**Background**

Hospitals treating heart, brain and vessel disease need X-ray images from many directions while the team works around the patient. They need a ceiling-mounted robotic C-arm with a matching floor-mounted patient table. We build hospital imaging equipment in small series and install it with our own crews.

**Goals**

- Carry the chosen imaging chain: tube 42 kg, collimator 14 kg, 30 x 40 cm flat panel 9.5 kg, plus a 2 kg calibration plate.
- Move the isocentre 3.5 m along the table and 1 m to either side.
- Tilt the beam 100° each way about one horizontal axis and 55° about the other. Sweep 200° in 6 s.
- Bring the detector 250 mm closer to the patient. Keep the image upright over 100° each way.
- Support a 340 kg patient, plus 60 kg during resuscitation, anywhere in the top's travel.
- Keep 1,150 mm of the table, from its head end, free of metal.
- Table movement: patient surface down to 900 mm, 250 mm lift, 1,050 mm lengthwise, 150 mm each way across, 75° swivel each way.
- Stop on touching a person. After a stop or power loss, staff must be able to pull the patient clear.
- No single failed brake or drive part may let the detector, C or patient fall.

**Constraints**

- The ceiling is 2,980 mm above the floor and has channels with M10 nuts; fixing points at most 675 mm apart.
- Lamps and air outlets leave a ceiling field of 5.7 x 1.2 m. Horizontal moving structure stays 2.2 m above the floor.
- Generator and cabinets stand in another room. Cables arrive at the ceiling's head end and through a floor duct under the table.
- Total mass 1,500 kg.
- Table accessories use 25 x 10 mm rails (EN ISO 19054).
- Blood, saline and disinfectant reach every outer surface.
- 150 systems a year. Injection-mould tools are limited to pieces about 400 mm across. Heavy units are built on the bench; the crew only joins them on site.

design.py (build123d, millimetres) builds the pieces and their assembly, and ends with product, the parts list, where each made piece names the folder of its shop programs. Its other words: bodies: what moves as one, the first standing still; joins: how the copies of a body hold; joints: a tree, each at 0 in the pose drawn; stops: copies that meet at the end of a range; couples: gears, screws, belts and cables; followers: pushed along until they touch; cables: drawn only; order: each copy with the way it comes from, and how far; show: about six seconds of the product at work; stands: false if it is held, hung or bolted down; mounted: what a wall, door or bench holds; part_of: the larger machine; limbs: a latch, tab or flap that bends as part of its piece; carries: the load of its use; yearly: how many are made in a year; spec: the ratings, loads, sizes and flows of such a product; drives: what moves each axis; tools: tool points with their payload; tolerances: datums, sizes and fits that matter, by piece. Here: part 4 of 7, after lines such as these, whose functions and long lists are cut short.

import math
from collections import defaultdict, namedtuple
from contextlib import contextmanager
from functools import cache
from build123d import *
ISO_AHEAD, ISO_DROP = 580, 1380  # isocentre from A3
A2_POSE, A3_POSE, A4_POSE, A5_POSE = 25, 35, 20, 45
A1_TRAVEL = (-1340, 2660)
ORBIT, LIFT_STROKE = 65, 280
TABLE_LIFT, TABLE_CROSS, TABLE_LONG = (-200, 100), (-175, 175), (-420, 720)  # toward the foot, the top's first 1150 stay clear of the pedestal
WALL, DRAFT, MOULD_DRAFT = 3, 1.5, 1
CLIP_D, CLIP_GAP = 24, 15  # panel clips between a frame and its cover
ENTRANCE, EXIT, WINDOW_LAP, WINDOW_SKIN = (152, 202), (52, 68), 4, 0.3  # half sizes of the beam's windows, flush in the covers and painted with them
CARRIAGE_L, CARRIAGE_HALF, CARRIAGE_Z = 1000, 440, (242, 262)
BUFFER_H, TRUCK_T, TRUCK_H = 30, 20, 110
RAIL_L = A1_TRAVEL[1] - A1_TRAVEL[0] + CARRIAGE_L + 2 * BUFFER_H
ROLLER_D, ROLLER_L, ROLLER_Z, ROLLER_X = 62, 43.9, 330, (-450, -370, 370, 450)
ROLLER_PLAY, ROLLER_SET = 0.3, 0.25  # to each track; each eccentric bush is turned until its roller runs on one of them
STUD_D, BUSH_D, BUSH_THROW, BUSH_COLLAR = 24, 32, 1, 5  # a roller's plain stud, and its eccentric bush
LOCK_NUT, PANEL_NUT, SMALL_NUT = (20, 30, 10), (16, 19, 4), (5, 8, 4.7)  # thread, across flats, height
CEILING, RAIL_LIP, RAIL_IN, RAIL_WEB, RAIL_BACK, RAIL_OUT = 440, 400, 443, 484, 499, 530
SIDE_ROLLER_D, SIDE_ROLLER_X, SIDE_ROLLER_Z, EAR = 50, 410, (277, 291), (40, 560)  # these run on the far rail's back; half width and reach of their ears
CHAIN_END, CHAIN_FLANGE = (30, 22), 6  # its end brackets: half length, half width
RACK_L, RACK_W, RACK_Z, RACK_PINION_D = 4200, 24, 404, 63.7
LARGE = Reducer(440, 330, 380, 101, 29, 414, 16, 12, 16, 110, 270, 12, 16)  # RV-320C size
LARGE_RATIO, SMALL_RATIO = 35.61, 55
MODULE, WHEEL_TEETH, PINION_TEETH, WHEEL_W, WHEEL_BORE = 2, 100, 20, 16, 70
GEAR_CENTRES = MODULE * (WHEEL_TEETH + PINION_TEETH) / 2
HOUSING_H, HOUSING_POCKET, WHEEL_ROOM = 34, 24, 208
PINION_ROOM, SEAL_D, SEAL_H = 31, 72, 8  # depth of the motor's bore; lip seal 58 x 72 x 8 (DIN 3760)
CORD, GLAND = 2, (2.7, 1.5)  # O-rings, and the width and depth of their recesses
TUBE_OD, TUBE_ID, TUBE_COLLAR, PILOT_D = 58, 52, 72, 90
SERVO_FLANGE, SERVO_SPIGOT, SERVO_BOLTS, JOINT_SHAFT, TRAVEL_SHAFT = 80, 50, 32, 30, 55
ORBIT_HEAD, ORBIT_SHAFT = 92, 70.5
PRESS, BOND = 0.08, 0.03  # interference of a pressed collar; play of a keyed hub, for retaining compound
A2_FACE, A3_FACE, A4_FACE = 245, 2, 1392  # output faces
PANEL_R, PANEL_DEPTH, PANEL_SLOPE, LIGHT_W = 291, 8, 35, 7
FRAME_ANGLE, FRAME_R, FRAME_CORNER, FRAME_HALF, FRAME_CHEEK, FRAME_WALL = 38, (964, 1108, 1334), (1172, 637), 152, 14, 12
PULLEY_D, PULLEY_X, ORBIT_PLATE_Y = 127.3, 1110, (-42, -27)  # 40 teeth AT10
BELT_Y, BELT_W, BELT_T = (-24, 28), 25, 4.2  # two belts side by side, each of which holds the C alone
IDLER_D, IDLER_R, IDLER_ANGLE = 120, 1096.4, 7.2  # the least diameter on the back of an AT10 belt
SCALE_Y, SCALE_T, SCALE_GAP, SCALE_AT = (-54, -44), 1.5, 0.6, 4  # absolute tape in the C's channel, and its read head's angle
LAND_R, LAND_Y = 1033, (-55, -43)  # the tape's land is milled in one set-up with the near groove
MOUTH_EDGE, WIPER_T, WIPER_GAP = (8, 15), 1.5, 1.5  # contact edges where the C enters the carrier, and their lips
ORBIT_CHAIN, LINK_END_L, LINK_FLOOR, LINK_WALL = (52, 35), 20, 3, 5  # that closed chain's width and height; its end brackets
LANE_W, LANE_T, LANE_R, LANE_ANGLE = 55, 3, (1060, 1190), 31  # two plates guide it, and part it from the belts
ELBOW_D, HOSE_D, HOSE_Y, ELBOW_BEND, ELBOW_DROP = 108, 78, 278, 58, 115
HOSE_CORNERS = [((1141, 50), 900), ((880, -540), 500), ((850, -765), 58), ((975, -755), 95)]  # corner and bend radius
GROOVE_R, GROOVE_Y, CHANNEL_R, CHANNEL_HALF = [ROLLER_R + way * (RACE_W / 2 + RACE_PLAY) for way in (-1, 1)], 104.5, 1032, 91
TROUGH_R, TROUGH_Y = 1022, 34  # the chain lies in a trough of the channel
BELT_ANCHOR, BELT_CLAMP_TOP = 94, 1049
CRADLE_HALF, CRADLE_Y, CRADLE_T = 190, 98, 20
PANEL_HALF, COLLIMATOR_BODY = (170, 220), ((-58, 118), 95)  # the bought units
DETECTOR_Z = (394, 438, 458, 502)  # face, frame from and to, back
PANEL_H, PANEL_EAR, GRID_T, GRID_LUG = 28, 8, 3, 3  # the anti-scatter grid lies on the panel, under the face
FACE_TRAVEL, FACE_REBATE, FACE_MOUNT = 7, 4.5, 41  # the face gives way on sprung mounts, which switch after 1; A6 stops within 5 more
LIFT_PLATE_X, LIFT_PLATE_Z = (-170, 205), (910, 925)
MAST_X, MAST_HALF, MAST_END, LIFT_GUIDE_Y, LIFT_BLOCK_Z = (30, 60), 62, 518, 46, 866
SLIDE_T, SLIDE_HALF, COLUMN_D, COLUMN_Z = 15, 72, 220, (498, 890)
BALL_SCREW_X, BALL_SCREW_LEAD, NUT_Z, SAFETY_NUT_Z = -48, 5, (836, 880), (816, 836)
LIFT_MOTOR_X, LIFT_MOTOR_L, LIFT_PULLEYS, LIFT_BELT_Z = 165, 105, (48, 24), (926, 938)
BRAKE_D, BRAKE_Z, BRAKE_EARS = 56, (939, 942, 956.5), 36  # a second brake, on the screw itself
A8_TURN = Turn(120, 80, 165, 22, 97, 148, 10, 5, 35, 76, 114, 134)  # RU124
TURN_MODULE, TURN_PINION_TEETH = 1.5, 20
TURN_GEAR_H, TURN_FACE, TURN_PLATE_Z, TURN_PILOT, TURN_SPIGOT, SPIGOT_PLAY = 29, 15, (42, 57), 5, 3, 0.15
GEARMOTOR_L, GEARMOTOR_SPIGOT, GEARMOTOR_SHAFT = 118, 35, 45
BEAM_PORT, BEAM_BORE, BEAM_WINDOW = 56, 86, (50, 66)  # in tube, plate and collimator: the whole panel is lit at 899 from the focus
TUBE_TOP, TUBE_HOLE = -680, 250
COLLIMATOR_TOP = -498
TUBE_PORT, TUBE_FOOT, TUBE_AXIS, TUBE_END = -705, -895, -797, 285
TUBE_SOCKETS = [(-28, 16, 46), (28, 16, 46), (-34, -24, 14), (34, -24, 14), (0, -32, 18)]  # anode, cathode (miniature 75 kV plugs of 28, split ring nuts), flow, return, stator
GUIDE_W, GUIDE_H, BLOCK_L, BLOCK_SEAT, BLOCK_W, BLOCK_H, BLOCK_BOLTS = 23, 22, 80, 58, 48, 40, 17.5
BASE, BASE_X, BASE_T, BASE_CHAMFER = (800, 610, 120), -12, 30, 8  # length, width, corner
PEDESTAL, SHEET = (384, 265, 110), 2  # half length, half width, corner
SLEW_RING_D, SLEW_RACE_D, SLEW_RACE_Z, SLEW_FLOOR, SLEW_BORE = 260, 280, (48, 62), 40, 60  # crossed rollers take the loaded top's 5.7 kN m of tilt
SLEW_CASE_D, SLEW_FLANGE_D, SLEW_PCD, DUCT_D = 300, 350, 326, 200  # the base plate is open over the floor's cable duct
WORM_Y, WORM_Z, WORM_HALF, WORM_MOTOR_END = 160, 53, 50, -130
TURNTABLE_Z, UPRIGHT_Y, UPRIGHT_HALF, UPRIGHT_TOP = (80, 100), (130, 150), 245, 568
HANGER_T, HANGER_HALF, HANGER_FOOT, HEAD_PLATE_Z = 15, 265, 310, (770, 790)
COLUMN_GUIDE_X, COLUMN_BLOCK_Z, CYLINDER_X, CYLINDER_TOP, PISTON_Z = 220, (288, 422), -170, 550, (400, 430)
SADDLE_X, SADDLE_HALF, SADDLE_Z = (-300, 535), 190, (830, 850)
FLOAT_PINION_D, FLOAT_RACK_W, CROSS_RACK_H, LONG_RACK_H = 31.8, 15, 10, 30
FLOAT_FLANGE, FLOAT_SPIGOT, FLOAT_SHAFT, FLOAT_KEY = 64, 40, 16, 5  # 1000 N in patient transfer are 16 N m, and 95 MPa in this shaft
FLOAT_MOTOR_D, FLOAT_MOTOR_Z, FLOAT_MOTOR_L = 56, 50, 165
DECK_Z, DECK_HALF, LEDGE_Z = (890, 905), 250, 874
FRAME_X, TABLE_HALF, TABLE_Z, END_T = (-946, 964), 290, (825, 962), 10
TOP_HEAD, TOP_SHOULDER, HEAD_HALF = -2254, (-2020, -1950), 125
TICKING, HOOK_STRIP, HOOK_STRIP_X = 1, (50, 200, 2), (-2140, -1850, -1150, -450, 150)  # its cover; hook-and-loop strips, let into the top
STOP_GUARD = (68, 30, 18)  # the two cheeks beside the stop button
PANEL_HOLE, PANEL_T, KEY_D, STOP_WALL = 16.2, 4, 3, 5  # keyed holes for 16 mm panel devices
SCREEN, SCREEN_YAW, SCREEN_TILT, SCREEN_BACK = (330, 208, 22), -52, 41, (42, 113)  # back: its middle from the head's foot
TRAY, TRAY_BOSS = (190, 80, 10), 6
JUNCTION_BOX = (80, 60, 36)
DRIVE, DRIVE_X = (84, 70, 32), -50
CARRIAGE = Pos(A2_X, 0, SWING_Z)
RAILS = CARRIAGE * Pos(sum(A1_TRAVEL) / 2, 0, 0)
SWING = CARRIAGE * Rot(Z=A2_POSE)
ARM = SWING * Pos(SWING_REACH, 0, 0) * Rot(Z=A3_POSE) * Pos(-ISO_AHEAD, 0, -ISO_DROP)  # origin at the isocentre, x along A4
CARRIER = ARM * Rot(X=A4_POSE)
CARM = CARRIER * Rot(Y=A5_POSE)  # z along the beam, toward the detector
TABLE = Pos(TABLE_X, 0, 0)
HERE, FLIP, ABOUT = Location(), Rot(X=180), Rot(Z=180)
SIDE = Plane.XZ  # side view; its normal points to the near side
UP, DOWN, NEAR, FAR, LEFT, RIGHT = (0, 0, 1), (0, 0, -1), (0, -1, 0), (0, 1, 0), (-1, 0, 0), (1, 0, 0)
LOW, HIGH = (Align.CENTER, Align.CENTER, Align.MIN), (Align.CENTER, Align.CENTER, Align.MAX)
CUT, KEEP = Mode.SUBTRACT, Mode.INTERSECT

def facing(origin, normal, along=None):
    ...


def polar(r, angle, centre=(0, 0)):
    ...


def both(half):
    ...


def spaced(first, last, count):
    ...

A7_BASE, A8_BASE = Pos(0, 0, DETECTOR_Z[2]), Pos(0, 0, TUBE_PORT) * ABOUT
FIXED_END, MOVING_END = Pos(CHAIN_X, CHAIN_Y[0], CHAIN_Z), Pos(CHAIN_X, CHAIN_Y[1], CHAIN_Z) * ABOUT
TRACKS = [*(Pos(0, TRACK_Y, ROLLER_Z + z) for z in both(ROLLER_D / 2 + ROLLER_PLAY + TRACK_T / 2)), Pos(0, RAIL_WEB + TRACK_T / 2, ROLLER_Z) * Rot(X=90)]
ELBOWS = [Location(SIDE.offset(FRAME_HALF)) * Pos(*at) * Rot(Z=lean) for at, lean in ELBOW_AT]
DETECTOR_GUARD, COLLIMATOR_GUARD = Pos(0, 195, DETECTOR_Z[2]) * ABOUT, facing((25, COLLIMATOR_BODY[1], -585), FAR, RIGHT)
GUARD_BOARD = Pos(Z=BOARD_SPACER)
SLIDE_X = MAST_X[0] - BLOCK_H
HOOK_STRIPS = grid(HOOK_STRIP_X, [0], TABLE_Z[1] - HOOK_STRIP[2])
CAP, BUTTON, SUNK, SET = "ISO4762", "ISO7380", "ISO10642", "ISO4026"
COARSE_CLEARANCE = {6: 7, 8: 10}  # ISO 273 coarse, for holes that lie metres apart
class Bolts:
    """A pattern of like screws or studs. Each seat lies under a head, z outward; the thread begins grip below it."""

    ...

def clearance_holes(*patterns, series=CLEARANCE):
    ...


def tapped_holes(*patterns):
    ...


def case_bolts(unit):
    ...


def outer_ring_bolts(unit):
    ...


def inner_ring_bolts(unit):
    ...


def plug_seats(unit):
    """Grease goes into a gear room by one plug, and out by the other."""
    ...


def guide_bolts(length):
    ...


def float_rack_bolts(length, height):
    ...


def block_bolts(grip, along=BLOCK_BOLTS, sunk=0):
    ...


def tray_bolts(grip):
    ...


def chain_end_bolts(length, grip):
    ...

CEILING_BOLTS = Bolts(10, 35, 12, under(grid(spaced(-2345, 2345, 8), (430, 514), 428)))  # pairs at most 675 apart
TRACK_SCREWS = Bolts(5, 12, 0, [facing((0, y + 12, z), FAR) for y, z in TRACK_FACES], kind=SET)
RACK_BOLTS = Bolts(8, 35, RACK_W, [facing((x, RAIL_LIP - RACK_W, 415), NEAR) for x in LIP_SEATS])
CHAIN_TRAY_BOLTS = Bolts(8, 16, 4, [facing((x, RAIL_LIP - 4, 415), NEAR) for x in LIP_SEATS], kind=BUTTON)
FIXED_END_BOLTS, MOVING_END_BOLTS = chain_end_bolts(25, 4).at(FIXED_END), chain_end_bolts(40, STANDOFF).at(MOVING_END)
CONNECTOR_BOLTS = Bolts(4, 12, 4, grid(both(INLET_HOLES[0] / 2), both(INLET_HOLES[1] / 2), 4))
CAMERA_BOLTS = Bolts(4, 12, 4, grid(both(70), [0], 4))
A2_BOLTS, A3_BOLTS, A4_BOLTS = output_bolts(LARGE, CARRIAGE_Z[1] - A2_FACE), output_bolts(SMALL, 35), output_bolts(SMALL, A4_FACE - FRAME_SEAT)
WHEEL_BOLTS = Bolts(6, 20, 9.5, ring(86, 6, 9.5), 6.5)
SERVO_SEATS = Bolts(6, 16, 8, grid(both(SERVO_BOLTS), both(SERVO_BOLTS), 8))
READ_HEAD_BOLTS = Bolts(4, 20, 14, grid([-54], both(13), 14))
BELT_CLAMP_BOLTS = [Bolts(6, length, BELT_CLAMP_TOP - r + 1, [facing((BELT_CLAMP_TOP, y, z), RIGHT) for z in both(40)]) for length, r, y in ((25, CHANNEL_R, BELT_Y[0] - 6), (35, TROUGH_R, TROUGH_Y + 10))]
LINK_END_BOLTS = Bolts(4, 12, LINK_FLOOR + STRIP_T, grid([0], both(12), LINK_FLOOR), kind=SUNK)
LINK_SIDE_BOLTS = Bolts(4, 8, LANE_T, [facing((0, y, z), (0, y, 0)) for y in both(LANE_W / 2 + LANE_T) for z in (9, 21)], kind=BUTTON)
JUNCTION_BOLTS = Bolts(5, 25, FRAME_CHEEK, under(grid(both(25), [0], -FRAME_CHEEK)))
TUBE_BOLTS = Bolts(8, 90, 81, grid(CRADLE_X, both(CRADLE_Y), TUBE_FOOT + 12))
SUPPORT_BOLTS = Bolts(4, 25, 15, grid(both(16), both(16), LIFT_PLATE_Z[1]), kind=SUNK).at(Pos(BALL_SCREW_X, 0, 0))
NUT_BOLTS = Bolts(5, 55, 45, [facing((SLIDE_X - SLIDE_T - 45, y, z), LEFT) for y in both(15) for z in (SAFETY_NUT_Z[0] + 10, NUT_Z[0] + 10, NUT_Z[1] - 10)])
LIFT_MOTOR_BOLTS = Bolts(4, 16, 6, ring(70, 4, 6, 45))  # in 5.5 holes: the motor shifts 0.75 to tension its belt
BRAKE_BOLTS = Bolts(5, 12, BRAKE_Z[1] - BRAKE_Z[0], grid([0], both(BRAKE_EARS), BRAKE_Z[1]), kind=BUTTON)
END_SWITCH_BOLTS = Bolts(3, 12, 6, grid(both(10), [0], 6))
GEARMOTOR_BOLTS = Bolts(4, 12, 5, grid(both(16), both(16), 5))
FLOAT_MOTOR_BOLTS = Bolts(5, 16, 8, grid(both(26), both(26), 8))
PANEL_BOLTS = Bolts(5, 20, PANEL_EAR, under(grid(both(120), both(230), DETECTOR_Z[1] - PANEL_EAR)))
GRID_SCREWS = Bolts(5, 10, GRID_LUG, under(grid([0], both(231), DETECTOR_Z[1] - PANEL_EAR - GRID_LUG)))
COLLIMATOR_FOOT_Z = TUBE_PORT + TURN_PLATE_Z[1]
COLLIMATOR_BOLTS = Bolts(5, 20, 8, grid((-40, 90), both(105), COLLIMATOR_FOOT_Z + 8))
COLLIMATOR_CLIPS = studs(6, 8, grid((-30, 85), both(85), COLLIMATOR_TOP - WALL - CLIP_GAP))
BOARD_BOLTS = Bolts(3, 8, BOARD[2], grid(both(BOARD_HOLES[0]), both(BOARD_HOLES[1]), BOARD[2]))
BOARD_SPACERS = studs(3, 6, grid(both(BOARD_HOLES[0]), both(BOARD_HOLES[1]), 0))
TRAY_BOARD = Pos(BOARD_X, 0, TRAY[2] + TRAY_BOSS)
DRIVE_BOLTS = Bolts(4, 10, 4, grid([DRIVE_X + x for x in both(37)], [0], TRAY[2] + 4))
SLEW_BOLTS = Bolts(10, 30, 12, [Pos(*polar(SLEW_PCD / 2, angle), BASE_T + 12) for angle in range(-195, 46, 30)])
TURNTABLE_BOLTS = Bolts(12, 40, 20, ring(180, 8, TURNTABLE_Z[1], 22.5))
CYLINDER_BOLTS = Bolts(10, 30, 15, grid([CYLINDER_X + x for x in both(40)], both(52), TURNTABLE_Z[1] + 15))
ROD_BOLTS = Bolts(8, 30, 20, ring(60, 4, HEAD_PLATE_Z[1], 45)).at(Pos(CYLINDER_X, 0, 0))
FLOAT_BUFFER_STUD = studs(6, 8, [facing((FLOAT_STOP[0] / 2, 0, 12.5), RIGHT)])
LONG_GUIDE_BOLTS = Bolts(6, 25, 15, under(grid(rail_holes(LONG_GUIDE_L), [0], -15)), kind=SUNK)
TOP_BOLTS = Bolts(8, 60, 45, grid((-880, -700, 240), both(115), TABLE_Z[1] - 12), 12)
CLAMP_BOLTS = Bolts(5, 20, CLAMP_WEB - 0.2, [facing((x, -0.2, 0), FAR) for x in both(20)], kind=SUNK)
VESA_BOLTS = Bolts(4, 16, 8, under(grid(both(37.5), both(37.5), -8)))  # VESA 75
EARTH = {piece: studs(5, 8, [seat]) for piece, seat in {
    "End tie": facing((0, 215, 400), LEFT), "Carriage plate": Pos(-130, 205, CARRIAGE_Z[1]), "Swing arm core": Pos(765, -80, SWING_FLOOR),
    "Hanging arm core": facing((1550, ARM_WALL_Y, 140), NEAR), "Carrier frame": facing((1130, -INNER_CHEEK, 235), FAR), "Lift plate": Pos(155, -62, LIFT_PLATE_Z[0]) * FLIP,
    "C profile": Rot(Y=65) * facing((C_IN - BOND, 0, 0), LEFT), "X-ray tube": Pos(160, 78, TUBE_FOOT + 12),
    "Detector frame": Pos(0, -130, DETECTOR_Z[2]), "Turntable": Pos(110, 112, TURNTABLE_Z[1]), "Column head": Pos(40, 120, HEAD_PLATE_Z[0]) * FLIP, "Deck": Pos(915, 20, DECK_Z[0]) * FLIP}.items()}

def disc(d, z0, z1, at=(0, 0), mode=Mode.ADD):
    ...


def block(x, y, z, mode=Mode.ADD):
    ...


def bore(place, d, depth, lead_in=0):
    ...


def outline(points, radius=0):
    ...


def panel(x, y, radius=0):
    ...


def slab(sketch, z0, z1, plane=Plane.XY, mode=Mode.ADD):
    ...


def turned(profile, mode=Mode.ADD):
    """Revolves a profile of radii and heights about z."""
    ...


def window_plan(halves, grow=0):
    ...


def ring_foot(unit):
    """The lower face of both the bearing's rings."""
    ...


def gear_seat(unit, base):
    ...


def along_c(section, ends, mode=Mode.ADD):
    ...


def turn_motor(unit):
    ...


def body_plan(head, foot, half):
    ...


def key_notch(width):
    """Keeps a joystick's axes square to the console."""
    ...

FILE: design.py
@cache
def make_beam_window(halves):
    """Two carbon skins on foam; the inner one laps the cover. The outside lies on z = 0."""
    with BuildPart() as window:
        slab(window_plan(halves, -0.2), 0, WALL)
        slab(window_plan(halves, WINDOW_LAP), WALL, WALL + WINDOW_SKIN)
    return window.part


@cache
def make_bonding_pin():
    """For the room's potential equalisation lead (DIN 42801)."""
    with BuildPart() as pin:
        turned([(0, 0), (7, 0), (7, 8), (5, 9), (5, 14), (3, 14), (3, 28), (2, 29), (0, 29)])
    return pin.part


@cache
def make_face_mount():
    with BuildPart() as mount:
        turned([(0, -8), (3, -8), (3, 0), (9, 0), (9, 26), (4.05, 26), (4.05, 20), (6.05, 20), (6.05, 15 - FACE_TRAVEL), (0, 15 - FACE_TRAVEL)])
    return mount.part


@cache
def make_face_plunger():
    """It ends in a clip's socket and bonding base, so the face pulls off by hand."""
    with BuildPart() as plunger:
        turned([(0, 15), (6, 15), (6, 20), (4, 20), (4, FACE_MOUNT - 7), (9, FACE_MOUNT - 7), (9, FACE_MOUNT - 2), (CLIP_D / 2, FACE_MOUNT - 2), (CLIP_D / 2, FACE_MOUNT), (0, FACE_MOUNT)])
    return plunger.part


@cache
def make_panel_clip(height):
    """Stud, socket and bonding base of a two-part panel clip."""
    with BuildPart() as clip:
        turned([(0, -8), (3, -8), (3, 0), (7, 0), (7, height - 9), (9, height - 9), (9, height - 2), (CLIP_D / 2, height - 2), (CLIP_D / 2, height), (0, height)])
    return clip.part


@cache
def make_spacer(height, size=5, across=10, male=8, female=13):
    with BuildPart() as spacer:
        with BuildSketch():
            RegularPolygon(across / 2, 6, major_radius=False)
        extrude(amount=height)
        disc(size, -male, 0)
        disc(size, height - female, height, mode=CUT)
    return spacer.part


@cache
def make_pot_magnet():
    with BuildPart() as magnet:
        disc(20, 0, 6)
        disc(5, -14, 0)
    return magnet.part


@cache
def make_light_ring():
    with BuildPart() as light:
        disc(2 * PANEL_R - 0.2, 0, 1.8)
        disc(2 * PANEL_R - 0.2, 1.8, PANEL_DEPTH)
        disc(2 * (PANEL_R - LIGHT_W), 0, 1.8, mode=CUT)
        disc(2 * PANEL_R - 3.4, 1.8, PANEL_DEPTH, mode=CUT)
    return light.part


@cache
def make_combined_roller():
    """A radial roller on a plain stud, with an axial roller in its face. A key in the stud's end holds that square while the nut is tightened."""
    collar = TRUCK_T + BUSH_COLLAR
    end = collar + LOCK_NUT[2] + 1.5
    with BuildPart() as roller:
        disc(ROLLER_D, 15, 40)
        chamfer(roller.edges().filter_by(GeomType.CIRCLE), 1.5)
        disc(44, 0, 15)
        disc(STUD_D - BOND, 1 - collar, 0)
        disc(LOCK_NUT[0], -end, 1 - collar)
        with Locations((0, 0, ROLLER_L - 11)):
            Cylinder(11, 14, rotation=(90, 0, 0))
        with BuildSketch(Plane.XY.offset(-end)):
            RegularPolygon(4, 6, major_radius=False)
        extrude(amount=6, mode=CUT)
    return roller.part

@cache
def make_eccentric_bush():
    """A spanner on its collar sets the roller; the stud's nut then clamps bush, plate and shoulder."""
    with BuildPart() as bush:
        with BuildSketch():
            RegularPolygon(20.5, 6, major_radius=False)
        extrude(amount=BUSH_COLLAR)
        disc(BUSH_D - BOND, 0.5 - TRUCK_T, 0)
        disc(STUD_D, -TRUCK_T, BUSH_COLLAR, (BUSH_THROW, 0), CUT)
    return bush.part


@cache
def make_side_roller():
    r, low, high = SIDE_ROLLER_D / 2, *(z - CARRIAGE_Z[1] for z in SIDE_ROLLER_Z)
    with BuildPart() as roller:
        turned([(0, -15), (8, -15), (8, low), (r - 1, low), (r, low + 1), (r, high - 1), (r - 1, high), (0, high)])
        with BuildSketch():
            RegularPolygon(15, 6, major_radius=False)
        extrude(amount=low - 1)
    return roller.part


@cache
def make_chain_end():
    """Open at one side, with a flange for its screws."""
    length, half = CHAIN_END
    with BuildPart() as end:
        block(both(length), both(half), both(half))
        block(both(length), (2.5 - half, half), both(half - 2.5), CUT)
        block(both(length + 18), (-half - CHAIN_FLANGE, -half), (2, half))
        clearance_holes(chain_end_bolts(0, 0))
    return end.part


@cache
def make_orbit_chain_end():
    with BuildPart() as end:
        block(both(LINK_END_L / 2), both(LANE_W / 2), (0, ORBIT_CHAIN[1]))
        block(both(LINK_END_L / 2), both(LANE_W / 2 - LINK_WALL), (LINK_FLOOR, ORBIT_CHAIN[1]), CUT)
        clearance_holes(LINK_END_BOLTS)
        tapped_holes(LINK_SIDE_BOLTS)
    return end.part


@cache
def make_junction_box():
    length, width, height = JUNCTION_BOX
    with BuildPart() as box:
        slab(panel(both(length / 2), both(width / 2), 6), 0, height)
        tapped_holes(JUNCTION_BOLTS)
    return box.part


@cache
def make_buffer():
    with BuildPart() as buffer:
        turned([(0, -10), (4, -10), (4, 0), (20, 0), (20, 4), (17, BUFFER_H), (0, BUFFER_H)])
    return buffer.part


@cache
def make_travel_rack():
    with BuildPart() as rack:
        block(both(RACK_L / 2), (RAIL_LIP - RACK_W, RAIL_LIP), (RACK_Z, 428))
        clearance_holes(RACK_BOLTS, series=COARSE_CLEARANCE)
    return rack.part


@cache
def make_keyed_wheel(d, width, hole, key, flange=0):
    """A bought pinion or pulley, drawn at its pitch diameter."""
    with BuildPart() as wheel:
        disc(d, 0, width)
        chamfer(wheel.edges().filter_by(GeomType.CIRCLE), 0.5)
        for z in (0, width - 1) if flange else ():
            disc(d + 2 * flange, z, z + 1)
        disc(hole, 0, width, mode=CUT)
        block((0, hole / 2 + 0.46 * key), both(key / 2), (0, width), CUT)
    return wheel.part


def keyed_shaft(d, out, inside, key, key_length):
    with BuildPart() as shaft:
        disc(d - BOND, -out, inside)
        disc(d + 6, 1, inside)
        block((0, d / 2 + 0.4 * key), both(key / 2 - 0.01), (1 - out, 1 - out + key_length))
    return shaft.part


def shaft_room(d, inside):
    disc(d + 0.1, -10, 1, mode=CUT)
    disc(d + 6.1, 0.95, inside + 0.05, mode=CUT)


@cache
def make_gearhead(height, shaft):
    """Right-angle gearhead: flange on z = 0, output down, motor along x."""
    with BuildPart() as head:
        slab(panel(both(SERVO_FLANGE / 2), both(SERVO_FLANGE / 2), 6), 0, 8)
        disc(SERVO_SPIGOT, -4, 0)
        disc(70, 8, height)
        block((0, 44), both(26), (height - 68, height - 10))
        slab(panel(both(39), (height - 79, height - 1), 8), 44, 54, Plane.YZ)
        clearance_holes(SERVO_SEATS)
        shaft_room(shaft, 40)
    return head.part


@cache
def make_gearhead_shaft(d, out, key, key_length=16):
    return keyed_shaft(d, out, 40, key, key_length)


@cache
def make_servo_motor(stack):
    """Frame 80 along z: stator, spring-applied brake, encoder cap, and the two keyed sockets."""
    with BuildPart() as motor:
        with BuildSketch() as frame:
            Rectangle(78, 78)
            chamfer(frame.vertices(), 11)
        extrude(amount=stack)
        disc(74, stack + 1, stack + 35)
        disc(70, stack, stack + 1)
        disc(56, stack + 35, stack + 58)
        with Locations(facing((39, 0, stack - 20), RIGHT), facing((27, 0, stack + 46), RIGHT)):
            Cylinder(9, 14, align=LOW)
    return motor.part


@cache
def make_reducer_case(unit):
    """With the outer races of the main bearings, the pin ring and the lip seal."""
    inner, back = unit.output / 2 + 0.05, unit.length
    with BuildPart() as case:
        turned([(inner, 6), (unit.spigot / 2 - 1, 6), (unit.spigot / 2, 7), (unit.spigot / 2, unit.flange), (unit.case / 2, unit.flange), (unit.case / 2, back),
                (unit.output / 2 + 15.97, back), (unit.output / 2 + 15.97, back + 3), (inner, back + 3), (inner, 50), (inner - 8, 50), (inner - 8, 30), (inner, 30)])
        clearance_holes(Bolts(unit.bolt, 0, unit.length, case_bolts(unit).seats).at(Pos(Z=-10)))
    return case.part


@cache
def make_reducer_output(unit):
    outer, back = unit.output / 2, unit.length - 2
    with BuildPart() as output:
        turned([(PILOT_D / 2 + 0.5, 0), (outer - 0.5, 0), (outer, 0.5), (outer, 29.95), (outer - 8, 29.95), (outer - 8, 50.05), (outer, 50.05), (outer, back), (50.1, back), (50.1, back - 13),
                (40.05, back - 13), (40.05, 45.05), (44.05, 45.05), (44.05, 34.95), (40.05, 34.95), (40.05, 20), (30, 20), (30, 17), (TUBE_COLLAR / 2, 17), (TUBE_COLLAR / 2, 5), (PILOT_D / 2, 5), (PILOT_D / 2, 0.5)])
        tapped_holes(A2_BOLTS if unit is LARGE else A3_BOLTS)
        bore(Pos(unit.out_pcd / 2, 0, 0) * FLIP, 10.04, 14)
    return output.part


def wheel_seat(unit):
    return Pos(Z=unit.length + 6)


@cache
def make_reducer_input(unit):
    hub = unit.length + 6
    with BuildPart() as shaft:
        turned([(31, 21), (40, 21), (40, 35), (44, 35), (44, 45), (40, 45), (40, hub - 20), (50, hub - 20), (50, hub), (WHEEL_BORE / 2, hub), (WHEEL_BORE / 2, hub + 6), (31, hub + 6)])
        tapped_holes(WHEEL_BOLTS.at(wheel_seat(unit)))
    return shaft.part


@cache
def make_encoder_ring():
    with BuildPart() as scale:
        disc(80, 0, 8)
        disc(TUBE_OD + 0.1, 0, 8, mode=CUT)
    return scale.part


@cache
def make_read_head():
    with BuildPart() as head:
        slab(panel((-62, -40.6), both(19), 2), 0, 14)
        clearance_holes(READ_HEAD_BOLTS)
    return head.part


@cache
def make_servo_drive():
    length, width, height = DRIVE
    with BuildPart() as drive:
        block((DRIVE_X - length / 2, DRIVE_X + length / 2), both(width / 2 - 12), (TRAY[2], TRAY[2] + 4))
        block((DRIVE_X - 31, DRIVE_X + 31), both(width / 2), (TRAY[2], TRAY[2] + height))
        for y in spaced(-24, 24, 7):
            block((DRIVE_X - 31, DRIVE_X + 5), (y - 2, y + 2), (TRAY[2] + height - 8, TRAY[2] + height), CUT)
        clearance_holes(DRIVE_BOLTS)
    return drive.part


@cache
def make_connector():
    with BuildPart() as housing:
        slab(panel(both(72), both(24), 4), 0, 4)
        slab(panel(both(56), both(22), 6), 4, 36)
        clearance_holes(CONNECTOR_BOLTS)
    return housing.part


@cache
def make_depth_camera():
    with BuildPart() as camera:
        slab(panel(both(77), both(9), 4), 0, 4)
        slab(panel(both(62), both(14), 12), 0, 26)
        for x in (-45, 0, 45):
            disc(12, 25, 26, (x, 0), CUT)
        clearance_holes(CAMERA_BOLTS)
    return camera.part


@cache
def make_orbit_scale():
    with BuildPart() as tape:
        along_c(panel((LAND_R + BOND, LAND_R + SCALE_T), SCALE_Y), [SCALE_AT + end for end in both(ORBIT + 2)])
    return tape.part


@cache
def make_belt_idler():
    r, low, high = IDLER_D / 2, *(y - ORBIT_PLATE_Y[1] for y in BELT_Y)
    with BuildPart() as idler:
        turned([(0, -15), (8, -15), (8, 0), (20, 0), (20, 1), (r + 3, 1), (r + 3, low - 0.5), (r, low - 0.5), (r, high + 0.5), (r + 3, high + 0.5), (r + 3, high + 2), (0, high + 2)])
    return idler.part


@cache
def make_belt_clamp():
    with BuildPart() as clamp:
        block((TROUGH_R - 5, BELT_CLAMP_TOP), (BELT_Y[0] - 12, TROUGH_Y + 18), both(55))
        along_c(panel((0.9 * CHANNEL_R, TROUGH_R), both(CHANNEL_HALF)), both(5), CUT)
        along_c(panel((0.9 * CHANNEL_R, CHANNEL_R), (-CHANNEL_HALF, TROUGH_Y + 2)), both(5), CUT)
        along_c(panel((0.9 * CHANNEL_R, CHANNEL_R + 0.1 + BELT_T), (BELT_Y[0] - 0.2, BELT_Y[1] + 0.2)), both(5), CUT)
        clearance_holes(*BELT_CLAMP_BOLTS)
    return clamp.part


def hose_path():
    mouths = [(elbow * Pos(0, 30 - ELBOW_DROP, HOSE_Y - FRAME_HALF)).position for elbow in ELBOWS]
    leads = [(elbow * Pos(0, -230, HOSE_Y - FRAME_HALF)).position for elbow in ELBOWS]
    corners = [mouths[0], leads[0], *(Vector(x, -HOSE_Y, z) for (x, z), _ in HOSE_CORNERS), leads[1], mouths[1]]
    with BuildLine() as path:
        FilletPolyline(*corners, radius=[500, *(r for _, r in HOSE_CORNERS), 200])
    return path.wire()


@cache
def make_hose():
    path = hose_path()
    with BuildPart() as hose:
        with BuildSketch(Plane(path @ 0, z_dir=path % 0)):
            Circle(HOSE_D / 2)
            Circle(HOSE_D / 2 - 3, mode=CUT)
        sweep(path=path)
    return hose.part


@cache
def make_x_ray_tube():
    """Housing with its foot, port, two high-voltage sockets, stator socket and coolant nipples."""
    with BuildPart() as tube:
        with Locations(facing((0, 0, TUBE_AXIS), RIGHT)):
            disc(180, -200, 210)
            disc(150, -255, 265)
        fillet(tube.edges().filter_by(GeomType.CIRCLE).filter_by(lambda e: abs(e.arc_center.X) > 250), 20)
        slab(panel(both(170), both(CRADLE_Y + CRADLE_T / 2), 8), TUBE_FOOT, TUBE_FOOT + 12)
        block(both(150), both(50), (TUBE_FOOT, TUBE_AXIS))
        disc(A8_TURN.outer + 5, TUBE_AXIS, TUBE_PORT)
        disc(BEAM_PORT, TUBE_PORT - 30, TUBE_PORT, mode=CUT)
        for y, z, d in TUBE_SOCKETS:
            with Locations(facing((TUBE_END - 30, y, TUBE_AXIS + z), RIGHT)):
                disc(d, 0, 30)
        clearance_holes(TUBE_BOLTS)
        tapped_holes(EARTH["X-ray tube"])
        gear_seat(A8_TURN, A8_BASE)
    return tube.part


@cache
def make_collimator():
    with BuildPart() as box:
        slab(panel(COLLIMATOR_BODY[0], both(COLLIMATOR_BODY[1]), 26), COLLIMATOR_FOOT_Z, COLLIMATOR_TOP - WALL - CLIP_GAP)
        slab(panel((-52, 102), both(114), 8), COLLIMATOR_FOOT_Z, COLLIMATOR_FOOT_Z + 8)
        slab(panel(*map(both, BEAM_WINDOW), 6), COLLIMATOR_TOP - 40, COLLIMATOR_TOP, mode=CUT)
        clearance_holes(COLLIMATOR_BOLTS)
        tapped_holes(COLLIMATOR_CLIPS, BOARD_SPACERS.at(COLLIMATOR_GUARD))
    return box.part


@cache
def make_flat_panel():
    with BuildPart() as detector:
        slab(panel(*map(both, PANEL_HALF), 8), DETECTOR_Z[1] - PANEL_H, DETECTOR_Z[1])
        slab(panel(both(132), both(240), 8), DETECTOR_Z[1] - PANEL_EAR, DETECTOR_Z[1])
        clearance_holes(PANEL_BOLTS)
        tapped_holes(GRID_SCREWS)
    return detector.part


@cache
def make_scatter_grid():
    """Two cranked lugs centre it on the panel; it comes out for children."""
    face, ear, y = DETECTOR_Z[1] - PANEL_H, DETECTOR_Z[1] - PANEL_EAR, PANEL_HALF[1] + 0.3
    with BuildPart() as plate:
        slab(outline([(y - 5, face - GRID_T), (y + 2, face - GRID_T), (y + 2, ear - GRID_LUG), (240, ear - GRID_LUG), (240, ear), (y, ear), (y, face), (y - 5, face)]), *both(30), Plane.YZ)
        mirror(about=SIDE)
        slab(panel(*map(both, PANEL_HALF), 8), face - GRID_T, face)
        clearance_holes(GRID_SCREWS)
    return plate.part


@cache
def make_keypad():
    with BuildPart() as keypad:
        slab(panel(both(62), both(10), 5), 0, 1.5)
        for x in spaced(-45, 45, 4):
            disc(15, 1.5, 2.5, (x, 0))
    return keypad.part


def raceway(unit):
    """Radius and height of the crossed rollers."""
    return (unit.bore + unit.outer - 7) / 4, ring_foot(unit) + unit.width / 2


@cache
def make_turn_outer_ring(unit):
    (r, z), low, high = raceway(unit), ring_foot(unit), ring_foot(unit) + unit.width
    with BuildPart() as outer:
        turned([(r + 0.05, low), (unit.outer / 2, low), (unit.outer / 2, high), (r + 0.05, high), (r + 0.05, z + 3), (r + 3.05, z), (r + 0.05, z - 3)])
        clearance_holes(outer_ring_bolts(unit))
    return outer.part


@cache
def make_turn_inner_ring(unit):
    (r, z), low, high = raceway(unit), ring_foot(unit), ring_foot(unit) + unit.width
    with BuildPart() as inner:
        turned([(unit.bore / 2, low), (r, low), (r, z - 2.97), (r + 2.97, z), (r, z + 2.97), (r, high), (unit.bore / 2, high)])
        clearance_holes(inner_ring_bolts(unit))
    return inner.part


@cache
def make_gearmotor():
    with BuildPart() as motor:
        slab(panel(both(21), both(21), 4), 0, 5)
        disc(GEARMOTOR_SPIGOT, -3, 0)
        disc(36, 5, 45)
        disc(34, 45, 46)
        disc(36, 46, GEARMOTOR_L)
        clearance_holes(GEARMOTOR_BOLTS)
        shaft_room(10, 20)
    return motor.part


@cache
def make_gearmotor_shaft():
    return keyed_shaft(10, GEARMOTOR_SHAFT, 20, 3, 12)


@cache
def make_float_gearmotor():
    """Flange on z = 0, output down, motor and brake along x."""
    with BuildPart() as motor:
        slab(panel(both(FLOAT_FLANGE / 2), both(FLOAT_FLANGE / 2), 6), 0, FLOAT_MOTOR_BOLTS.grip)
        disc(FLOAT_SPIGOT, -3, 0)
        disc(FLOAT_MOTOR_D, 0, FLOAT_MOTOR_Z + FLOAT_MOTOR_D / 2)
        with Locations(facing((0, 0, FLOAT_MOTOR_Z), RIGHT)):
            disc(40, 0, 95)
            disc(FLOAT_MOTOR_D, 95, FLOAT_MOTOR_L)
        clearance_holes(FLOAT_MOTOR_BOLTS)
        shaft_room(FLOAT_SHAFT, 30)
    return motor.part


@cache
def make_float_gearmotor_shaft():
    return keyed_shaft(FLOAT_SHAFT, GEARMOTOR_SHAFT, 30, FLOAT_KEY, 12)


@cache
def make_lift_motor():
    with BuildPart() as motor:
        slab(panel(both(30), both(30), 5), 0, 6)
        with BuildSketch(Plane.XY.offset(6)) as frame:
            Rectangle(58, 58)
            chamfer(frame.vertices(), 16)
        extrude(amount=75)
        disc(50, 81, LIFT_MOTOR_L)
        disc(SERVO_SPIGOT, -3, 0)
        clearance_holes(Bolts(5, 0, 6, LIFT_MOTOR_BOLTS.seats))
        shaft_room(11, 20)
    return motor.part


@cache
def make_lift_motor_shaft():
    return keyed_shaft(11, LIFT_BELT_Z[1] - LIFT_PLATE_Z[0], 20, 4, 10)


@cache
def make_lift_belt():
    large, small = (d / 2 for d in LIFT_PULLEYS)
    slope = math.degrees(math.acos((large - small) / (LIFT_MOTOR_X - BALL_SCREW_X)))
    with BuildPart() as belt:
        with BuildSketch(Plane.XY.offset(LIFT_BELT_Z[0] + 1.5)):
            for thick, mode in ((2, Mode.ADD), (0.02, CUT)):
                with BuildLine():
                    far = CenterArc((BALL_SCREW_X, 0), large + thick, slope, 360 - 2 * slope)
                    near = CenterArc((LIFT_MOTOR_X, 0), small + thick, -slope, 2 * slope)
                    Line(far @ 1, near @ 0)
                    Line(near @ 1, far @ 0)
                make_face(mode=mode)
        extrude(amount=9)
    return belt.part


@cache
def make_ball_screw():
    with BuildPart() as screw:
        disc(16, MAST_END + 6, 885)
        disc(12 - BOND, 885, BRAKE_Z[2] - 1)
        disc(20, 890, 900)
        disc(24, MAST_END + 6, SAFETY_NUT_Z[0] - LIFT_STROKE)  # stop collar
        block((0, 7.6), both(1.99), (LIFT_BELT_Z[0] + 1, BRAKE_Z[2] - 2))
    return screw.part


@cache
def make_screw_brake():
    low, flange, top = BRAKE_Z
    with BuildPart() as brake:
        slab(panel(both(BRAKE_D / 2), both(BRAKE_EARS + 7), 20), low, flange)
        disc(BRAKE_D, flange, top)
        disc(24.1, low, top, mode=CUT)
        disc(45, flange + 3.95, flange + 7.05, mode=CUT)
        clearance_holes(BRAKE_BOLTS)
    return brake.part


@cache
def make_screw_brake_hub():
    low, flange, top = BRAKE_Z
    with BuildPart() as hub:
        add(Pos(Z=low + 1) * make_keyed_wheel(24, top - low - 2, 12, 4))
        turned([(11, flange + 4), (22, flange + 4), (22, flange + 7), (11, flange + 7)])
    return hub.part


@cache
def make_screw_support():
    top = LIFT_PLATE_Z[0]
    with BuildPart() as support:
        slab(panel([BALL_SCREW_X + x for x in both(21)], both(21), 4), top - 8, top)
        disc(34, 885.05, top, (BALL_SCREW_X, 0))
        disc(12.1, 885, top, (BALL_SCREW_X, 0), CUT)
        disc(20.1, 889.95, 900.05, (BALL_SCREW_X, 0), CUT)
        tapped_holes(SUPPORT_BOLTS)
    return support.part


@cache
def make_ball_nut():
    with BuildPart() as nut:
        block((SLIDE_X - SLIDE_T - 45, SLIDE_X - SLIDE_T), both(22), NUT_Z)
        disc(16.1, *NUT_Z, (BALL_SCREW_X, 0), CUT)
        clearance_holes(NUT_BOLTS)
    return nut.part


@cache
def make_safety_nut():
    """It has play in its thread, and carries the detector only if the ball nut fails."""
    with BuildPart() as nut:
        block((SLIDE_X - SLIDE_T - 45, SLIDE_X - SLIDE_T), both(22), SAFETY_NUT_Z)
        disc(16.1, *SAFETY_NUT_Z, (BALL_SCREW_X, 0), CUT)
        clearance_holes(NUT_BOLTS)
    return nut.part


@cache
def make_end_switch():
    with BuildPart() as switch:
        block(both(14), both(6), (0, 6))
        block(both(6), both(6), (6, 17.5))
        block(both(6), (-6, 3), (8.5, 13), CUT)
        clearance_holes(END_SWITCH_BOLTS)
    return switch.part


def guide_section(play=0):
    half = GUIDE_W / 2 + play
    side = [(half, 0), (half, 10 - play), (half - 3, 13), (half, 16 + play), (half, GUIDE_H + play)]
    return outline(side + [(-y, z) for y, z in reversed(side)])


@cache
def make_guide_rail(length, bolted=None):
    """Screwed down from above over the length bolted, or else tapped from below."""
    with BuildPart() as rail:
        slab(guide_section(), *both(length / 2), Plane.YZ)
        if bolted:
            clearance_holes(guide_bolts(bolted))
        else:
            tapped_holes(LONG_GUIDE_BOLTS)
    return rail.part


@cache
def make_guide_block(length, seat=BLOCK_SEAT, along=BLOCK_BOLTS):
    with BuildPart() as carriage:
        block(both(length / 2), both(BLOCK_W / 2), (6, BLOCK_H - 1))
        block(both(seat / 2), both(BLOCK_W / 2), (6, BLOCK_H))
        slab(guide_section(0.04), *both(length / 2), Plane.YZ, CUT)
        tapped_holes(block_bolts(15, along))
    return carriage.part


@cache
def make_float_rack(length, height):
    with BuildPart() as rack:
        block(both(length / 2), both(FLOAT_RACK_W / 2), (0, height))
        clearance_holes(float_rack_bolts(length, height))
    return rack.part


def slew_ring_section(play=0):
    r, race, floor, low, high = SLEW_RING_D / 2 + play, SLEW_RACE_D / 2 + play, SLEW_FLOOR - play, SLEW_RACE_Z[0] - play, SLEW_RACE_Z[1] + play
    return [(0, floor), (r, floor), (r, low), (race, low), (race, high), (r, high), (r, TURNTABLE_Z[0]), (0, TURNTABLE_Z[0])]


@cache
def make_slew_housing():
    with BuildPart() as housing:
        disc(SLEW_FLANGE_D, BASE_T, BASE_T + SLEW_BOLTS.grip)
        disc(SLEW_CASE_D, BASE_T, 72)
        with Locations(facing((0, WORM_Y, WORM_Z), RIGHT)):
            disc(44, *both(WORM_HALF))  # worm
            disc(40, WORM_MOTOR_END, -WORM_HALF)  # motor
        turned(slew_ring_section(0.05), CUT)
        disc(SLEW_BORE, BASE_T, SLEW_FLOOR, mode=CUT)
        clearance_holes(SLEW_BOLTS)
    return housing.part


@cache
def make_slew_ring():
    with BuildPart() as output:
        turned(slew_ring_section())
        disc(SLEW_BORE, SLEW_FLOOR, TURNTABLE_Z[0], mode=CUT)
        tapped_holes(TURNTABLE_BOLTS)
    return output.part


@cache
def make_lift_cylinder():
    x, z = CYLINDER_X, TURNTABLE_Z[1]
    with BuildPart() as cylinder:
        slab(panel((x - 55, x + 55), both(65), 8), z, z + 15)
        slab(panel((x - 40, x + 139), both(40), 10), z + 15, z + 75)  # belt stage
        slab(panel((x - 38, x + 38), both(38), 10), z + 75, CYLINDER_TOP)
        slab(panel((x + 60, x + 138), both(39), 14), z + 75, z + 200)  # motor
        disc(70, z + 200, z + 255, (x + 99, 0))  # brake and encoder
        disc(100, z + 75, z + 125, (x, 0))  # a second brake, on the screw itself: 16 N m, where the loaded table gives 5.8
        disc(40.1, PISTON_Z[0], CYLINDER_TOP, (x, 0), CUT)
        disc(50.1, PISTON_Z[0] + TABLE_LIFT[0], PISTON_Z[1] + TABLE_LIFT[1], (x, 0), CUT)
        clearance_holes(CYLINDER_BOLTS)
    return cylinder.part


@cache
def make_lift_rod():
    with BuildPart() as rod:
        disc(50, *PISTON_Z, (CYLINDER_X, 0))
        disc(40, PISTON_Z[0], HEAD_PLATE_Z[0], (CYLINDER_X, 0))
        disc(80, HEAD_PLATE_Z[0] - 20, HEAD_PLATE_Z[0], (CYLINDER_X, 0))  # floats on the rod, so the guides take every side load
        tapped_holes(ROD_BOLTS)
    return rod.part


@cache
def make_table_top():
    top = TABLE_Z[1]
    with BuildPart() as board:
        slab(body_plan(TOP_HEAD, FRAME_X[1] - 4, DECK_HALF), DECK_Z[1], top)
        slab(outline([(TOP_HEAD, top), (TOP_HEAD, top - 16), (FRAME_X[0] - 150, top - 34), (FRAME_X[0], DECK_Z[1]), (FRAME_X[1], DECK_Z[1]), (FRAME_X[1], top)]), *both(300), SIDE, KEEP)
        for way in (-1, 1):
            slab(outline([(way * 251, top - 26), (way * 251, DECK_Z[1] - 1), (way * 150, DECK_Z[1] - 1)]), TOP_HEAD, FRAME_X[0], Plane.YZ, CUT)
        with Locations(*HOOK_STRIPS):
            Box(HOOK_STRIP[0] + 2, HOOK_STRIP[1] + 2, HOOK_STRIP[2], align=LOW, mode=CUT)
        clearance_holes(TOP_BOLTS)
    return board.part


@cache
def make_hook_strip():  # hook tape and loop tape are drawn in one piece
    with BuildPart() as strip:
        Box(*HOOK_STRIP, align=LOW)
    return strip.part


@cache
def make_joystick():
    with BuildPart() as stick:
        turned([(0, -24), (7, -24), (7, -12), (8, -12), (8, 0), (11, 0), (11, 3), (4, 8), (4, 16), (9, 18), (9, 24), (6, 27), (0, 27)])
        slab(key_notch(KEY_D - 0.1), -2, 0)
    return stick.part


@cache
def make_pan_handle():
    with BuildPart() as handle:
        turned([(0, -24), (7, -24), (7, -12), (8, -12), (8, 0), (20, 0), (20, 12), (23, 16), (23, 34), (18, 39), (0, 39)])
        slab(key_notch(KEY_D - 0.1), -2, 0)
    return handle.part


@cache
def make_stop_button():
    with BuildPart() as button:
        turned([(0, -36), (7, -36), (7, -12), (8, -12), (8, 0), (11, 0), (11, 8), (15, 10), (15, 17), (11, 21), (0, 22)])
    return button.part


@cache
def make_stop_guard():
    length, width, height = STOP_GUARD
    with BuildPart() as guard:
        block(both(length / 2), both(width / 2), (0, height))
        fillet(guard.edges().filter_by(Axis.X).group_by(Axis.Z)[-1], 8)
        block(both(length / 2 - 4), both(width / 2), (SHEET, height), CUT)
        disc(PANEL_HOLE, 0, SHEET, mode=CUT)
    return guard.part


@cache
def make_release_button():
    with BuildPart() as button:
        turned([(0, -30), (7, -30), (7, -12), (8, -12), (8, 0), (11, 0), (10, 3), (7, 3), (7, 2), (0, 2)])
    return button.part


@cache
def make_touchscreen():
    length, height, thick = SCREEN
    with BuildPart() as screen:
        slab(panel(both(length / 2), both(height / 2), 14), 0, thick)
        fillet(screen.faces().sort_by(Axis.Z)[0].edges(), 6)
        slab(panel(both(length / 2 - 2), both(height / 2 - 2), 12), thick - 1.5, thick, mode=CUT)
        tapped_holes(VESA_BOLTS)
    return screen.part


@cache
def make_screen_glass():
    length, height, thick = SCREEN
    with BuildPart() as glass:
        slab(panel(both(length / 2 - 3.5), both(height / 2 - 3.5), 10.5), thick - 1.5, thick)
    return glass.part


# ================================================================ Layout, in the order of assembly

PLACES, BODIES, JOINS, ORDER = defaultdict(list), defaultdict(list), [], [[]]
JOINTS, COUPLES, STOPS, DRIVES, LIMBS, FOLLOWERS = [], [], [], [], [], []
SCREW_NAMES = {CAP: "Cap screw", BUTTON: "Button screw", SUNK: "Countersunk screw", SET: "Set screw"}
SCREWS = {}


def numbers(vector):
    return [round(v, 6) + 0.0 for v in vector]


class Link:
    """A body of the robot, seen from one of its frames. Putting a piece on it adds a step to the order."""

    def __init__(self, body, frame):
        self.body, self.frame = body, frame

    def __mul__(self, place):
        return Link(self.body, self.frame * place)

    def other(self, body):
        return Link(body, self.frame)

    def point(self, at=(0, 0, 0)):
        return numbers((self.frame * Pos(at)).position)

    def way(self, direction):
        return numbers((self.frame * Pos(direction)).position - self.frame.position)

    def copy(self, name, place=HERE, **joins):
        PLACES[name].append(self.frame * place)
        copy = f"{name}-{len(PLACES[name])}"
        BODIES[self.body].append(copy)
        JOINS.extend([copy, to, how] for how, partners in joins.items() for to in ([partners] if isinstance(partners, str) else partners))
        return copy

    def step(self, copies, way, travel=None):
        """With no travel, way is a list of moves from the place outward."""
        move = {"from": self.way(way), "travel": travel} if travel else {"path": [self.way(leg) for leg in way]}
        ORDER[-1].append({"put": list(copies), **move})
        return copies

    def put(self, name, way=UP, travel=None, at=HERE, **joins):
        return self.step([self.copy(name, at, **joins)], way, travel)[0]

    def wind(self, name, how, **joins):
        ORDER[-1].append({"put": [self.copy(name, **joins)], "in_place": how})
        return ORDER[-1][-1]["put"][0]

    def fit(self, name, seats, travel, **joins):
        """Puts copies in along their own axes; those that point the same way share a step."""
        ways, copies = defaultdict(list), []
        for seat in seats:
            copies.append(self.copy(name, seat, **joins))
            ways[tuple(Link(self.body, seat).way(UP))].append(copies[-1])
        for way, alike in ways.items():
            self.step(alike, way, travel)
        return copies

    def screw(self, *patterns, name=None, travel=0):
        copies = []
        for bolts in patterns:
            size = f"M{bolts.size}x{bolts.length}"
            piece = name or f"{SCREW_NAMES[bolts.kind]} {size}"
            SCREWS[piece] = {"bought": f"{bolts.kind} {size}"}
            copies += self.fit(piece, bolts.seats, travel or bolts.length + bolts.sunk + 5)
        return copies

    @contextmanager
    def group(self, name, way, travel=None):
        ORDER.append([])
        yield self
        steps = ORDER.pop()
        ORDER[-1].append({"group": name, "steps": steps})
        self.step(["@" + name], way, travel)

    def joint(self, name, kind, on, span=None, axis=UP, at=(0, 0, 0)):
        JOINTS.append({"name": name, "type": kind, "on": on.body, "moves": self.body, "at": self.point(at), "axis": self.way(axis), **({"range": list(span)} if span else {})})
        return name


def couple(follows, drive, between, **words):
    COUPLES.append({"follows": follows, "drive": drive, "between": list(between), **words})


def drive(joint, by, rated, speed, overload=3):
    """Rated torque (N m) or force (N) after the gearing; a servo gives so many times as much for a moment."""
    DRIVES.append({"joint": joint, "by": list(by), "rated": rated, "peak": overload * rated, "speed": speed, "brake": True})


def stop(joint, at, *between):
    STOPS.append({"joint": joint, "at": at, "between": list(between)})


def node(link, name, grip, way=UP, travel=60):
    """A servo drive and a node board on their tray."""
    with link.group(name + " node", way, travel):
        link.put("Drive tray", UP, 20)
        link.put("Servo drive", UP, 20)
        link.put("Node board", UP, 20, TRAY_BOARD)
        link.screw(DRIVE_BOLTS, BOARD_BOLTS.at(TRAY_BOARD))
    link.screw(tray_bolts(grip))

def servo(link, name, kind, height, way, travel=None, sockets=FAR):
    """A right-angle servo gearmotor, whose shaft is a body of its own. A joint's pinion goes in with it."""
    shaft = link.other(name) * Rot(Z=180 / PINION_TEETH)
    shaft.joint(name, "hinge", link)
    with link.group(name + " drive", way, travel):
        head, axle, _ = link.step([link.copy(kind + " gearhead"), shaft.copy(kind + " gearhead shaft"), link.copy(kind + " motor", facing((54, 0, height - 40), RIGHT, sockets))], UP, 20)
        if kind == "Joint":
            wheel = shaft.put("Pinion", DOWN, 40, Pos(Z=-JOINT_SHAFT), glue=axle)
    link.screw(SERVO_SEATS, travel=height + 30)
    if kind != "Joint":
        wheel = shaft.put(kind + " pinion", DOWN, 80, Pos(Z=-TRAVEL_SHAFT if kind == "Travel" else -ORBIT_SHAFT), glue=axle)
    return head, axle, wheel


def gearmotor(link, name, wheel, kind="Gearmotor", bolts=GEARMOTOR_BOLTS):
    shaft = link.other(name) * Rot(Z=180 / TURN_PINION_TEETH)
    shaft.joint(name, "hinge", link)
    with link.group(name + " drive", UP, 60):
        motor, axle = link.step([link.copy(kind), shaft.copy(kind + " shaft")], UP, 20)
        wheel = shaft.put(wheel, DOWN, 30, Pos(Z=-GEARMOTOR_SHAFT), glue=axle)
    link.screw(bolts)
    return motor, axle, wheel


def rotary_joint(name, case, output, unit, speed, motor_turn=0, sockets=FAR):
    """Reducer, spur pair, servo and encoder of A2, A3 or A4."""
    size, ratio = ("Large", LARGE_RATIO) if unit is LARGE else ("Small", SMALL_RATIO)
    top, centre = unit.length + HOUSING_H, case.other(name + " input")
    centre.joint(centre.body, "hinge", case)
    with case.group(name + " reducer", UP, 260):
        _, flange, shaft = case.step([case.copy(size + " reducer case"), output.copy(size + " reducer output"), centre.copy(size + " reducer input")], UP, 20)
        tube = output.put(("Long" if unit is LARGE else "Short") + " centre tube", DOWN, top + 20, press=flange)
        wheel = centre.put("Wheel", UP, 60, wheel_seat(unit))
        centre.screw(WHEEL_BOLTS.at(wheel_seat(unit)))
    case.put(size + " O-ring", UP, 150, Pos(Z=unit.length))
    housing = case.put(size + " gear housing", UP, 150)
    case.screw(case_bolts(unit))
    case.put("Lip seal", UP, 100, Pos(Z=top - SEAL_H), press=housing)
    case.fit("Screw plug", plug_seats(unit).seats, 20)
    output.put("Encoder ring", UP, 100, Pos(Z=top + 4), glue=tube)
    case.put("Read head", UP, 100, Pos(Z=top))
    case.screw(READ_HEAD_BOLTS.at(Pos(Z=top)))
    seat = case * Pos(GEAR_CENTRES, 0, top) * Rot(Z=motor_turn)
    seat.put("Motor O-ring", UP, 20, Pos(Z=-GLAND[1]))
    head, axle, pinion = servo(seat, name + " pinion", "Joint", 80, UP, 150, sockets)
    couple(centre.body, name, (shaft, flange), ratio=ratio, unit=True)
    couple(name + " pinion", centre.body, (pinion, wheel), ratio=-WHEEL_TEETH / PINION_TEETH)
    drive(name, (head, axle), 900, speed)  # 3.2 N m x 2 x 5 x 35.6 x 0.8, or more at 55:1; the controller ends the range, by the ring and the motor's count of turns


def guides(rails, blocks, name, rail_places, block_places, bolted, kind="Guide block"):
    """Profile rails, screwed down; then their blocks slide on from one end, the innermost first."""
    for place in rail_places:
        (rails * place).put(name, UP, 30)
        rails.screw(guide_bolts(bolted).at(place))
    for place in block_places:
        (blocks * place).put(kind, RIGHT, 420)


def rollers(link, seats):
    """Each stud passes through its eccentric bush, and is locked by a nut."""
    setting = math.degrees(math.asin(ROLLER_SET / BUSH_THROW))
    centres = [seat * Pos(*polar(BUSH_THROW, setting)) for seat in seats]
    link.fit("Eccentric bush", [seat * Rot(Z=setting) * Pos(Z=-TRUCK_T) * FLIP for seat in seats], 30)
    link.fit("Combined roller", centres, 45)
    link.fit("Lock nut", [centre * Pos(Z=-TRUCK_T - BUSH_COLLAR) * FLIP for centre in centres], 20)


def panel_devices(link, name, seats, wall):
    link.fit(name, seats, 45)
    link.fit("Panel nut", [seat * Pos(Z=-wall) * FLIP for seat in seats], 34)


def image_turn(name, pinion_body, unit, sense, gear):
    motor, axle, pinion = gearmotor(pinion_body * turn_motor(unit), name + " pinion", "Turn pinion")
    couple(name + " pinion", name, (pinion, gear), ratio=sense * unit.teeth / TURN_PINION_TEETH)
    drive(name, (motor, axle), 20, 30, 1.5)  # 5 N m x 4.5 x 0.9, or more at 6:1


def float_drive(name, link, sense, rack):
    motor, axle, pinion = gearmotor(link, name + " pinion", "Float pinion", "Float gearmotor", FLOAT_MOTOR_BOLTS)
    couple(name + " pinion", name, (pinion, rack), ratio=sense * 360 / (math.pi * FLOAT_PINION_D), unit=True)
    drive(name, (motor, axle), 450, 100, 1.5)  # 0.32 N m x 25 x 0.9 on a radius of 15.9; the brake holds 2040 N


def float_stop(link, place, bolts):
    """A stop block with its buffer."""
    with (link * place).group(f"stop {len(PLACES['Float stop']) + 1}", UP, 30) as seat:
        seat.put("Float stop", UP, 20)
        buffer = seat.fit("Float buffer", FLOAT_BUFFER_STUD.seats, 20)[0]
    seat.screw(bolts)
    return buffer


def wiper(link, name, way, edge, box, root, axis, passing):
    """A lip that folds about its root while something passes, and springs back."""
    lip = link.put(name, way, 60, glue=edge)
    LIMBS.append({"name": f"lip {len(LIMBS) + 1}", "of": lip, "box": [[*corner, z] for corner, z in zip(box, both(WIPER_T))], "at": link.point(root), "axis": link.way(axis), "range": [0, 90]})
    FOLLOWERS.append({"joint": LIMBS[-1]["name"], "between": [lip, *passing], "toward": -1})


def guard_board(link):
    link.fit("Board spacer", BOARD_SPACERS.seats, 20)
    link.put("Guard board", UP, 20, GUARD_BOARD)
    link.screw(BOARD_BOLTS.at(GUARD_BOARD))


def clip_bases(link, clips, height):
    return link.fit(f"Panel clip {height}", clips.seats, 20)  # each clip parts at its socket, and is drawn in one piece


def clipped(link, name, clips, height, way, travel, at=HERE):
    """A cover that is bonded to the bases of its panel clips."""
    return link.put(name, way, travel, at, glue=clip_bases(link, clips, height))


def beam_cover(link, name, at, bases, way, travel, window, seat, sensors):
    """A cover that faces the patient, with its window and its foils."""
    with link.group(name.lower(), way, travel):
        cover = link.put(name, way, 20, at, glue=bases)
        link.fit(window, [seat], 10, glue=cover)
        link.fit("Proximity sensor", sensors, 5, glue=cover)


def inside(link, name, seats, *legs):
    """Studded parts in a hollow frame: each comes in along these moves, and then along its own axis."""
    for seat in seats:
        link.put(name, [[20 * v for v in Link("", seat).way(UP)], *legs], None, seat)


def earth(link, piece, *legs):
    inside(link, "Earth stud", EARTH[piece].seats, *legs)


def grommets(link, hole, host, *seats):
    link.fit(f"Grommet {hole}", seats, 12, press=host)


def rail_clamp(link):
    link.put("Rail clamp", FAR, 20)
    link.screw(CLAMP_BOLTS)


room = Link("room", RAILS)
carriage, swing, arm, carrier, c = Link("carriage", CARRIAGE), Link("swing arm", SWING), Link("hanging arm", ARM), Link("carrier", CARRIER), Link("C", CARM)
column, detector, bumper, collimator = (c.other(body) for body in ("lift column", "detector", "detector face", "collimator"))
floor = Link("room", TABLE)
pedestal, head, saddle, top = (floor.other(body) for body in ("pedestal", "column head", "saddle", "table top"))

carriage.joint("A1 travel", "slide", room, A1_TRAVEL, RIGHT, (0, 0, ROLLER_Z))
swing.joint("A2 swing", "hinge", carriage, [end - A2_POSE for end in both(180)], UP, (0, 0, A2_FACE))
arm.joint("A3 turn", "hinge", swing, [end - A3_POSE for end in both(135)], UP, (ISO_AHEAD, 0, ISO_DROP))
carrier.joint("A4 propeller", "hinge", arm, [end - A4_POSE for end in (-150, 180)], RIGHT, (A4_FACE, 0, 0))
c.joint("A5 orbit", "hinge", carrier, [end - A5_POSE for end in both(ORBIT)], FAR)
column.joint("A6 lift", "slide", c, (DETECTOR_Z[2] + TURN_PLATE_Z[1] - MAST_END, LIFT_STROKE), DOWN, (0, 0, LIFT_BLOCK_Z))
detector.joint("A7 detector turn", "hinge", column, both(135), UP, (0, 0, DETECTOR_Z[3]))
collimator.joint("A8 collimator turn", "hinge", c, both(135), UP, (0, 0, TUBE_TOP))
bumper.joint("face travel", "slide", detector, (0, FACE_TRAVEL), UP, (0, 0, DETECTOR_Z[1] - 20))
JOINTS[-1]["holds_by"] = "load"  # a touch pushes it in, and the mounts' springs push it back
pedestal.joint("table swivel", "hinge", floor, both(90), UP, (0, 0, 55))
head.joint("table lift", "slide", pedestal, TABLE_LIFT, UP, (0, 0, COLUMN_BLOCK_Z[0]))
saddle.joint("table cross", "slide", head, TABLE_CROSS, FAR, (0, 0, SADDLE_Z[0]))
top.joint("table length", "slide", saddle, TABLE_LONG, RIGHT, (0, 0, DECK_Z[0]))

# ---- Ceiling rails
ceiling_bolts = []
for name, side, count in (("far rail", room, 3), ("near rail", room * ABOUT, 2)):  # the far rail alone guides sideways; in the near one the rollers float by 1
    with side.group(name, DOWN, 200):
        rail = side.put("Ceiling rail", UP, 20)
        for place in TRACKS[:count]:
            side.put("Track", RIGHT, RAIL_L + 10, place, glue=rail)
        side.screw(Bolts(TRACK_SCREWS.size, TRACK_SCREWS.length, 0, TRACK_SCREWS.seats[:count], kind=SET))
    ceiling_bolts += side.screw(CEILING_BOLTS, name="Ceiling bolt")
room.put("Travel rack", NEAR, 40)
room.screw(RACK_BOLTS)
room.put("Chain tray", FAR, 40, ABOUT)
room.put("Chain end", FAR, 40, FIXED_END)
room.screw(CHAIN_TRAY_BOLTS.at(ABOUT), FIXED_END_BOLTS)
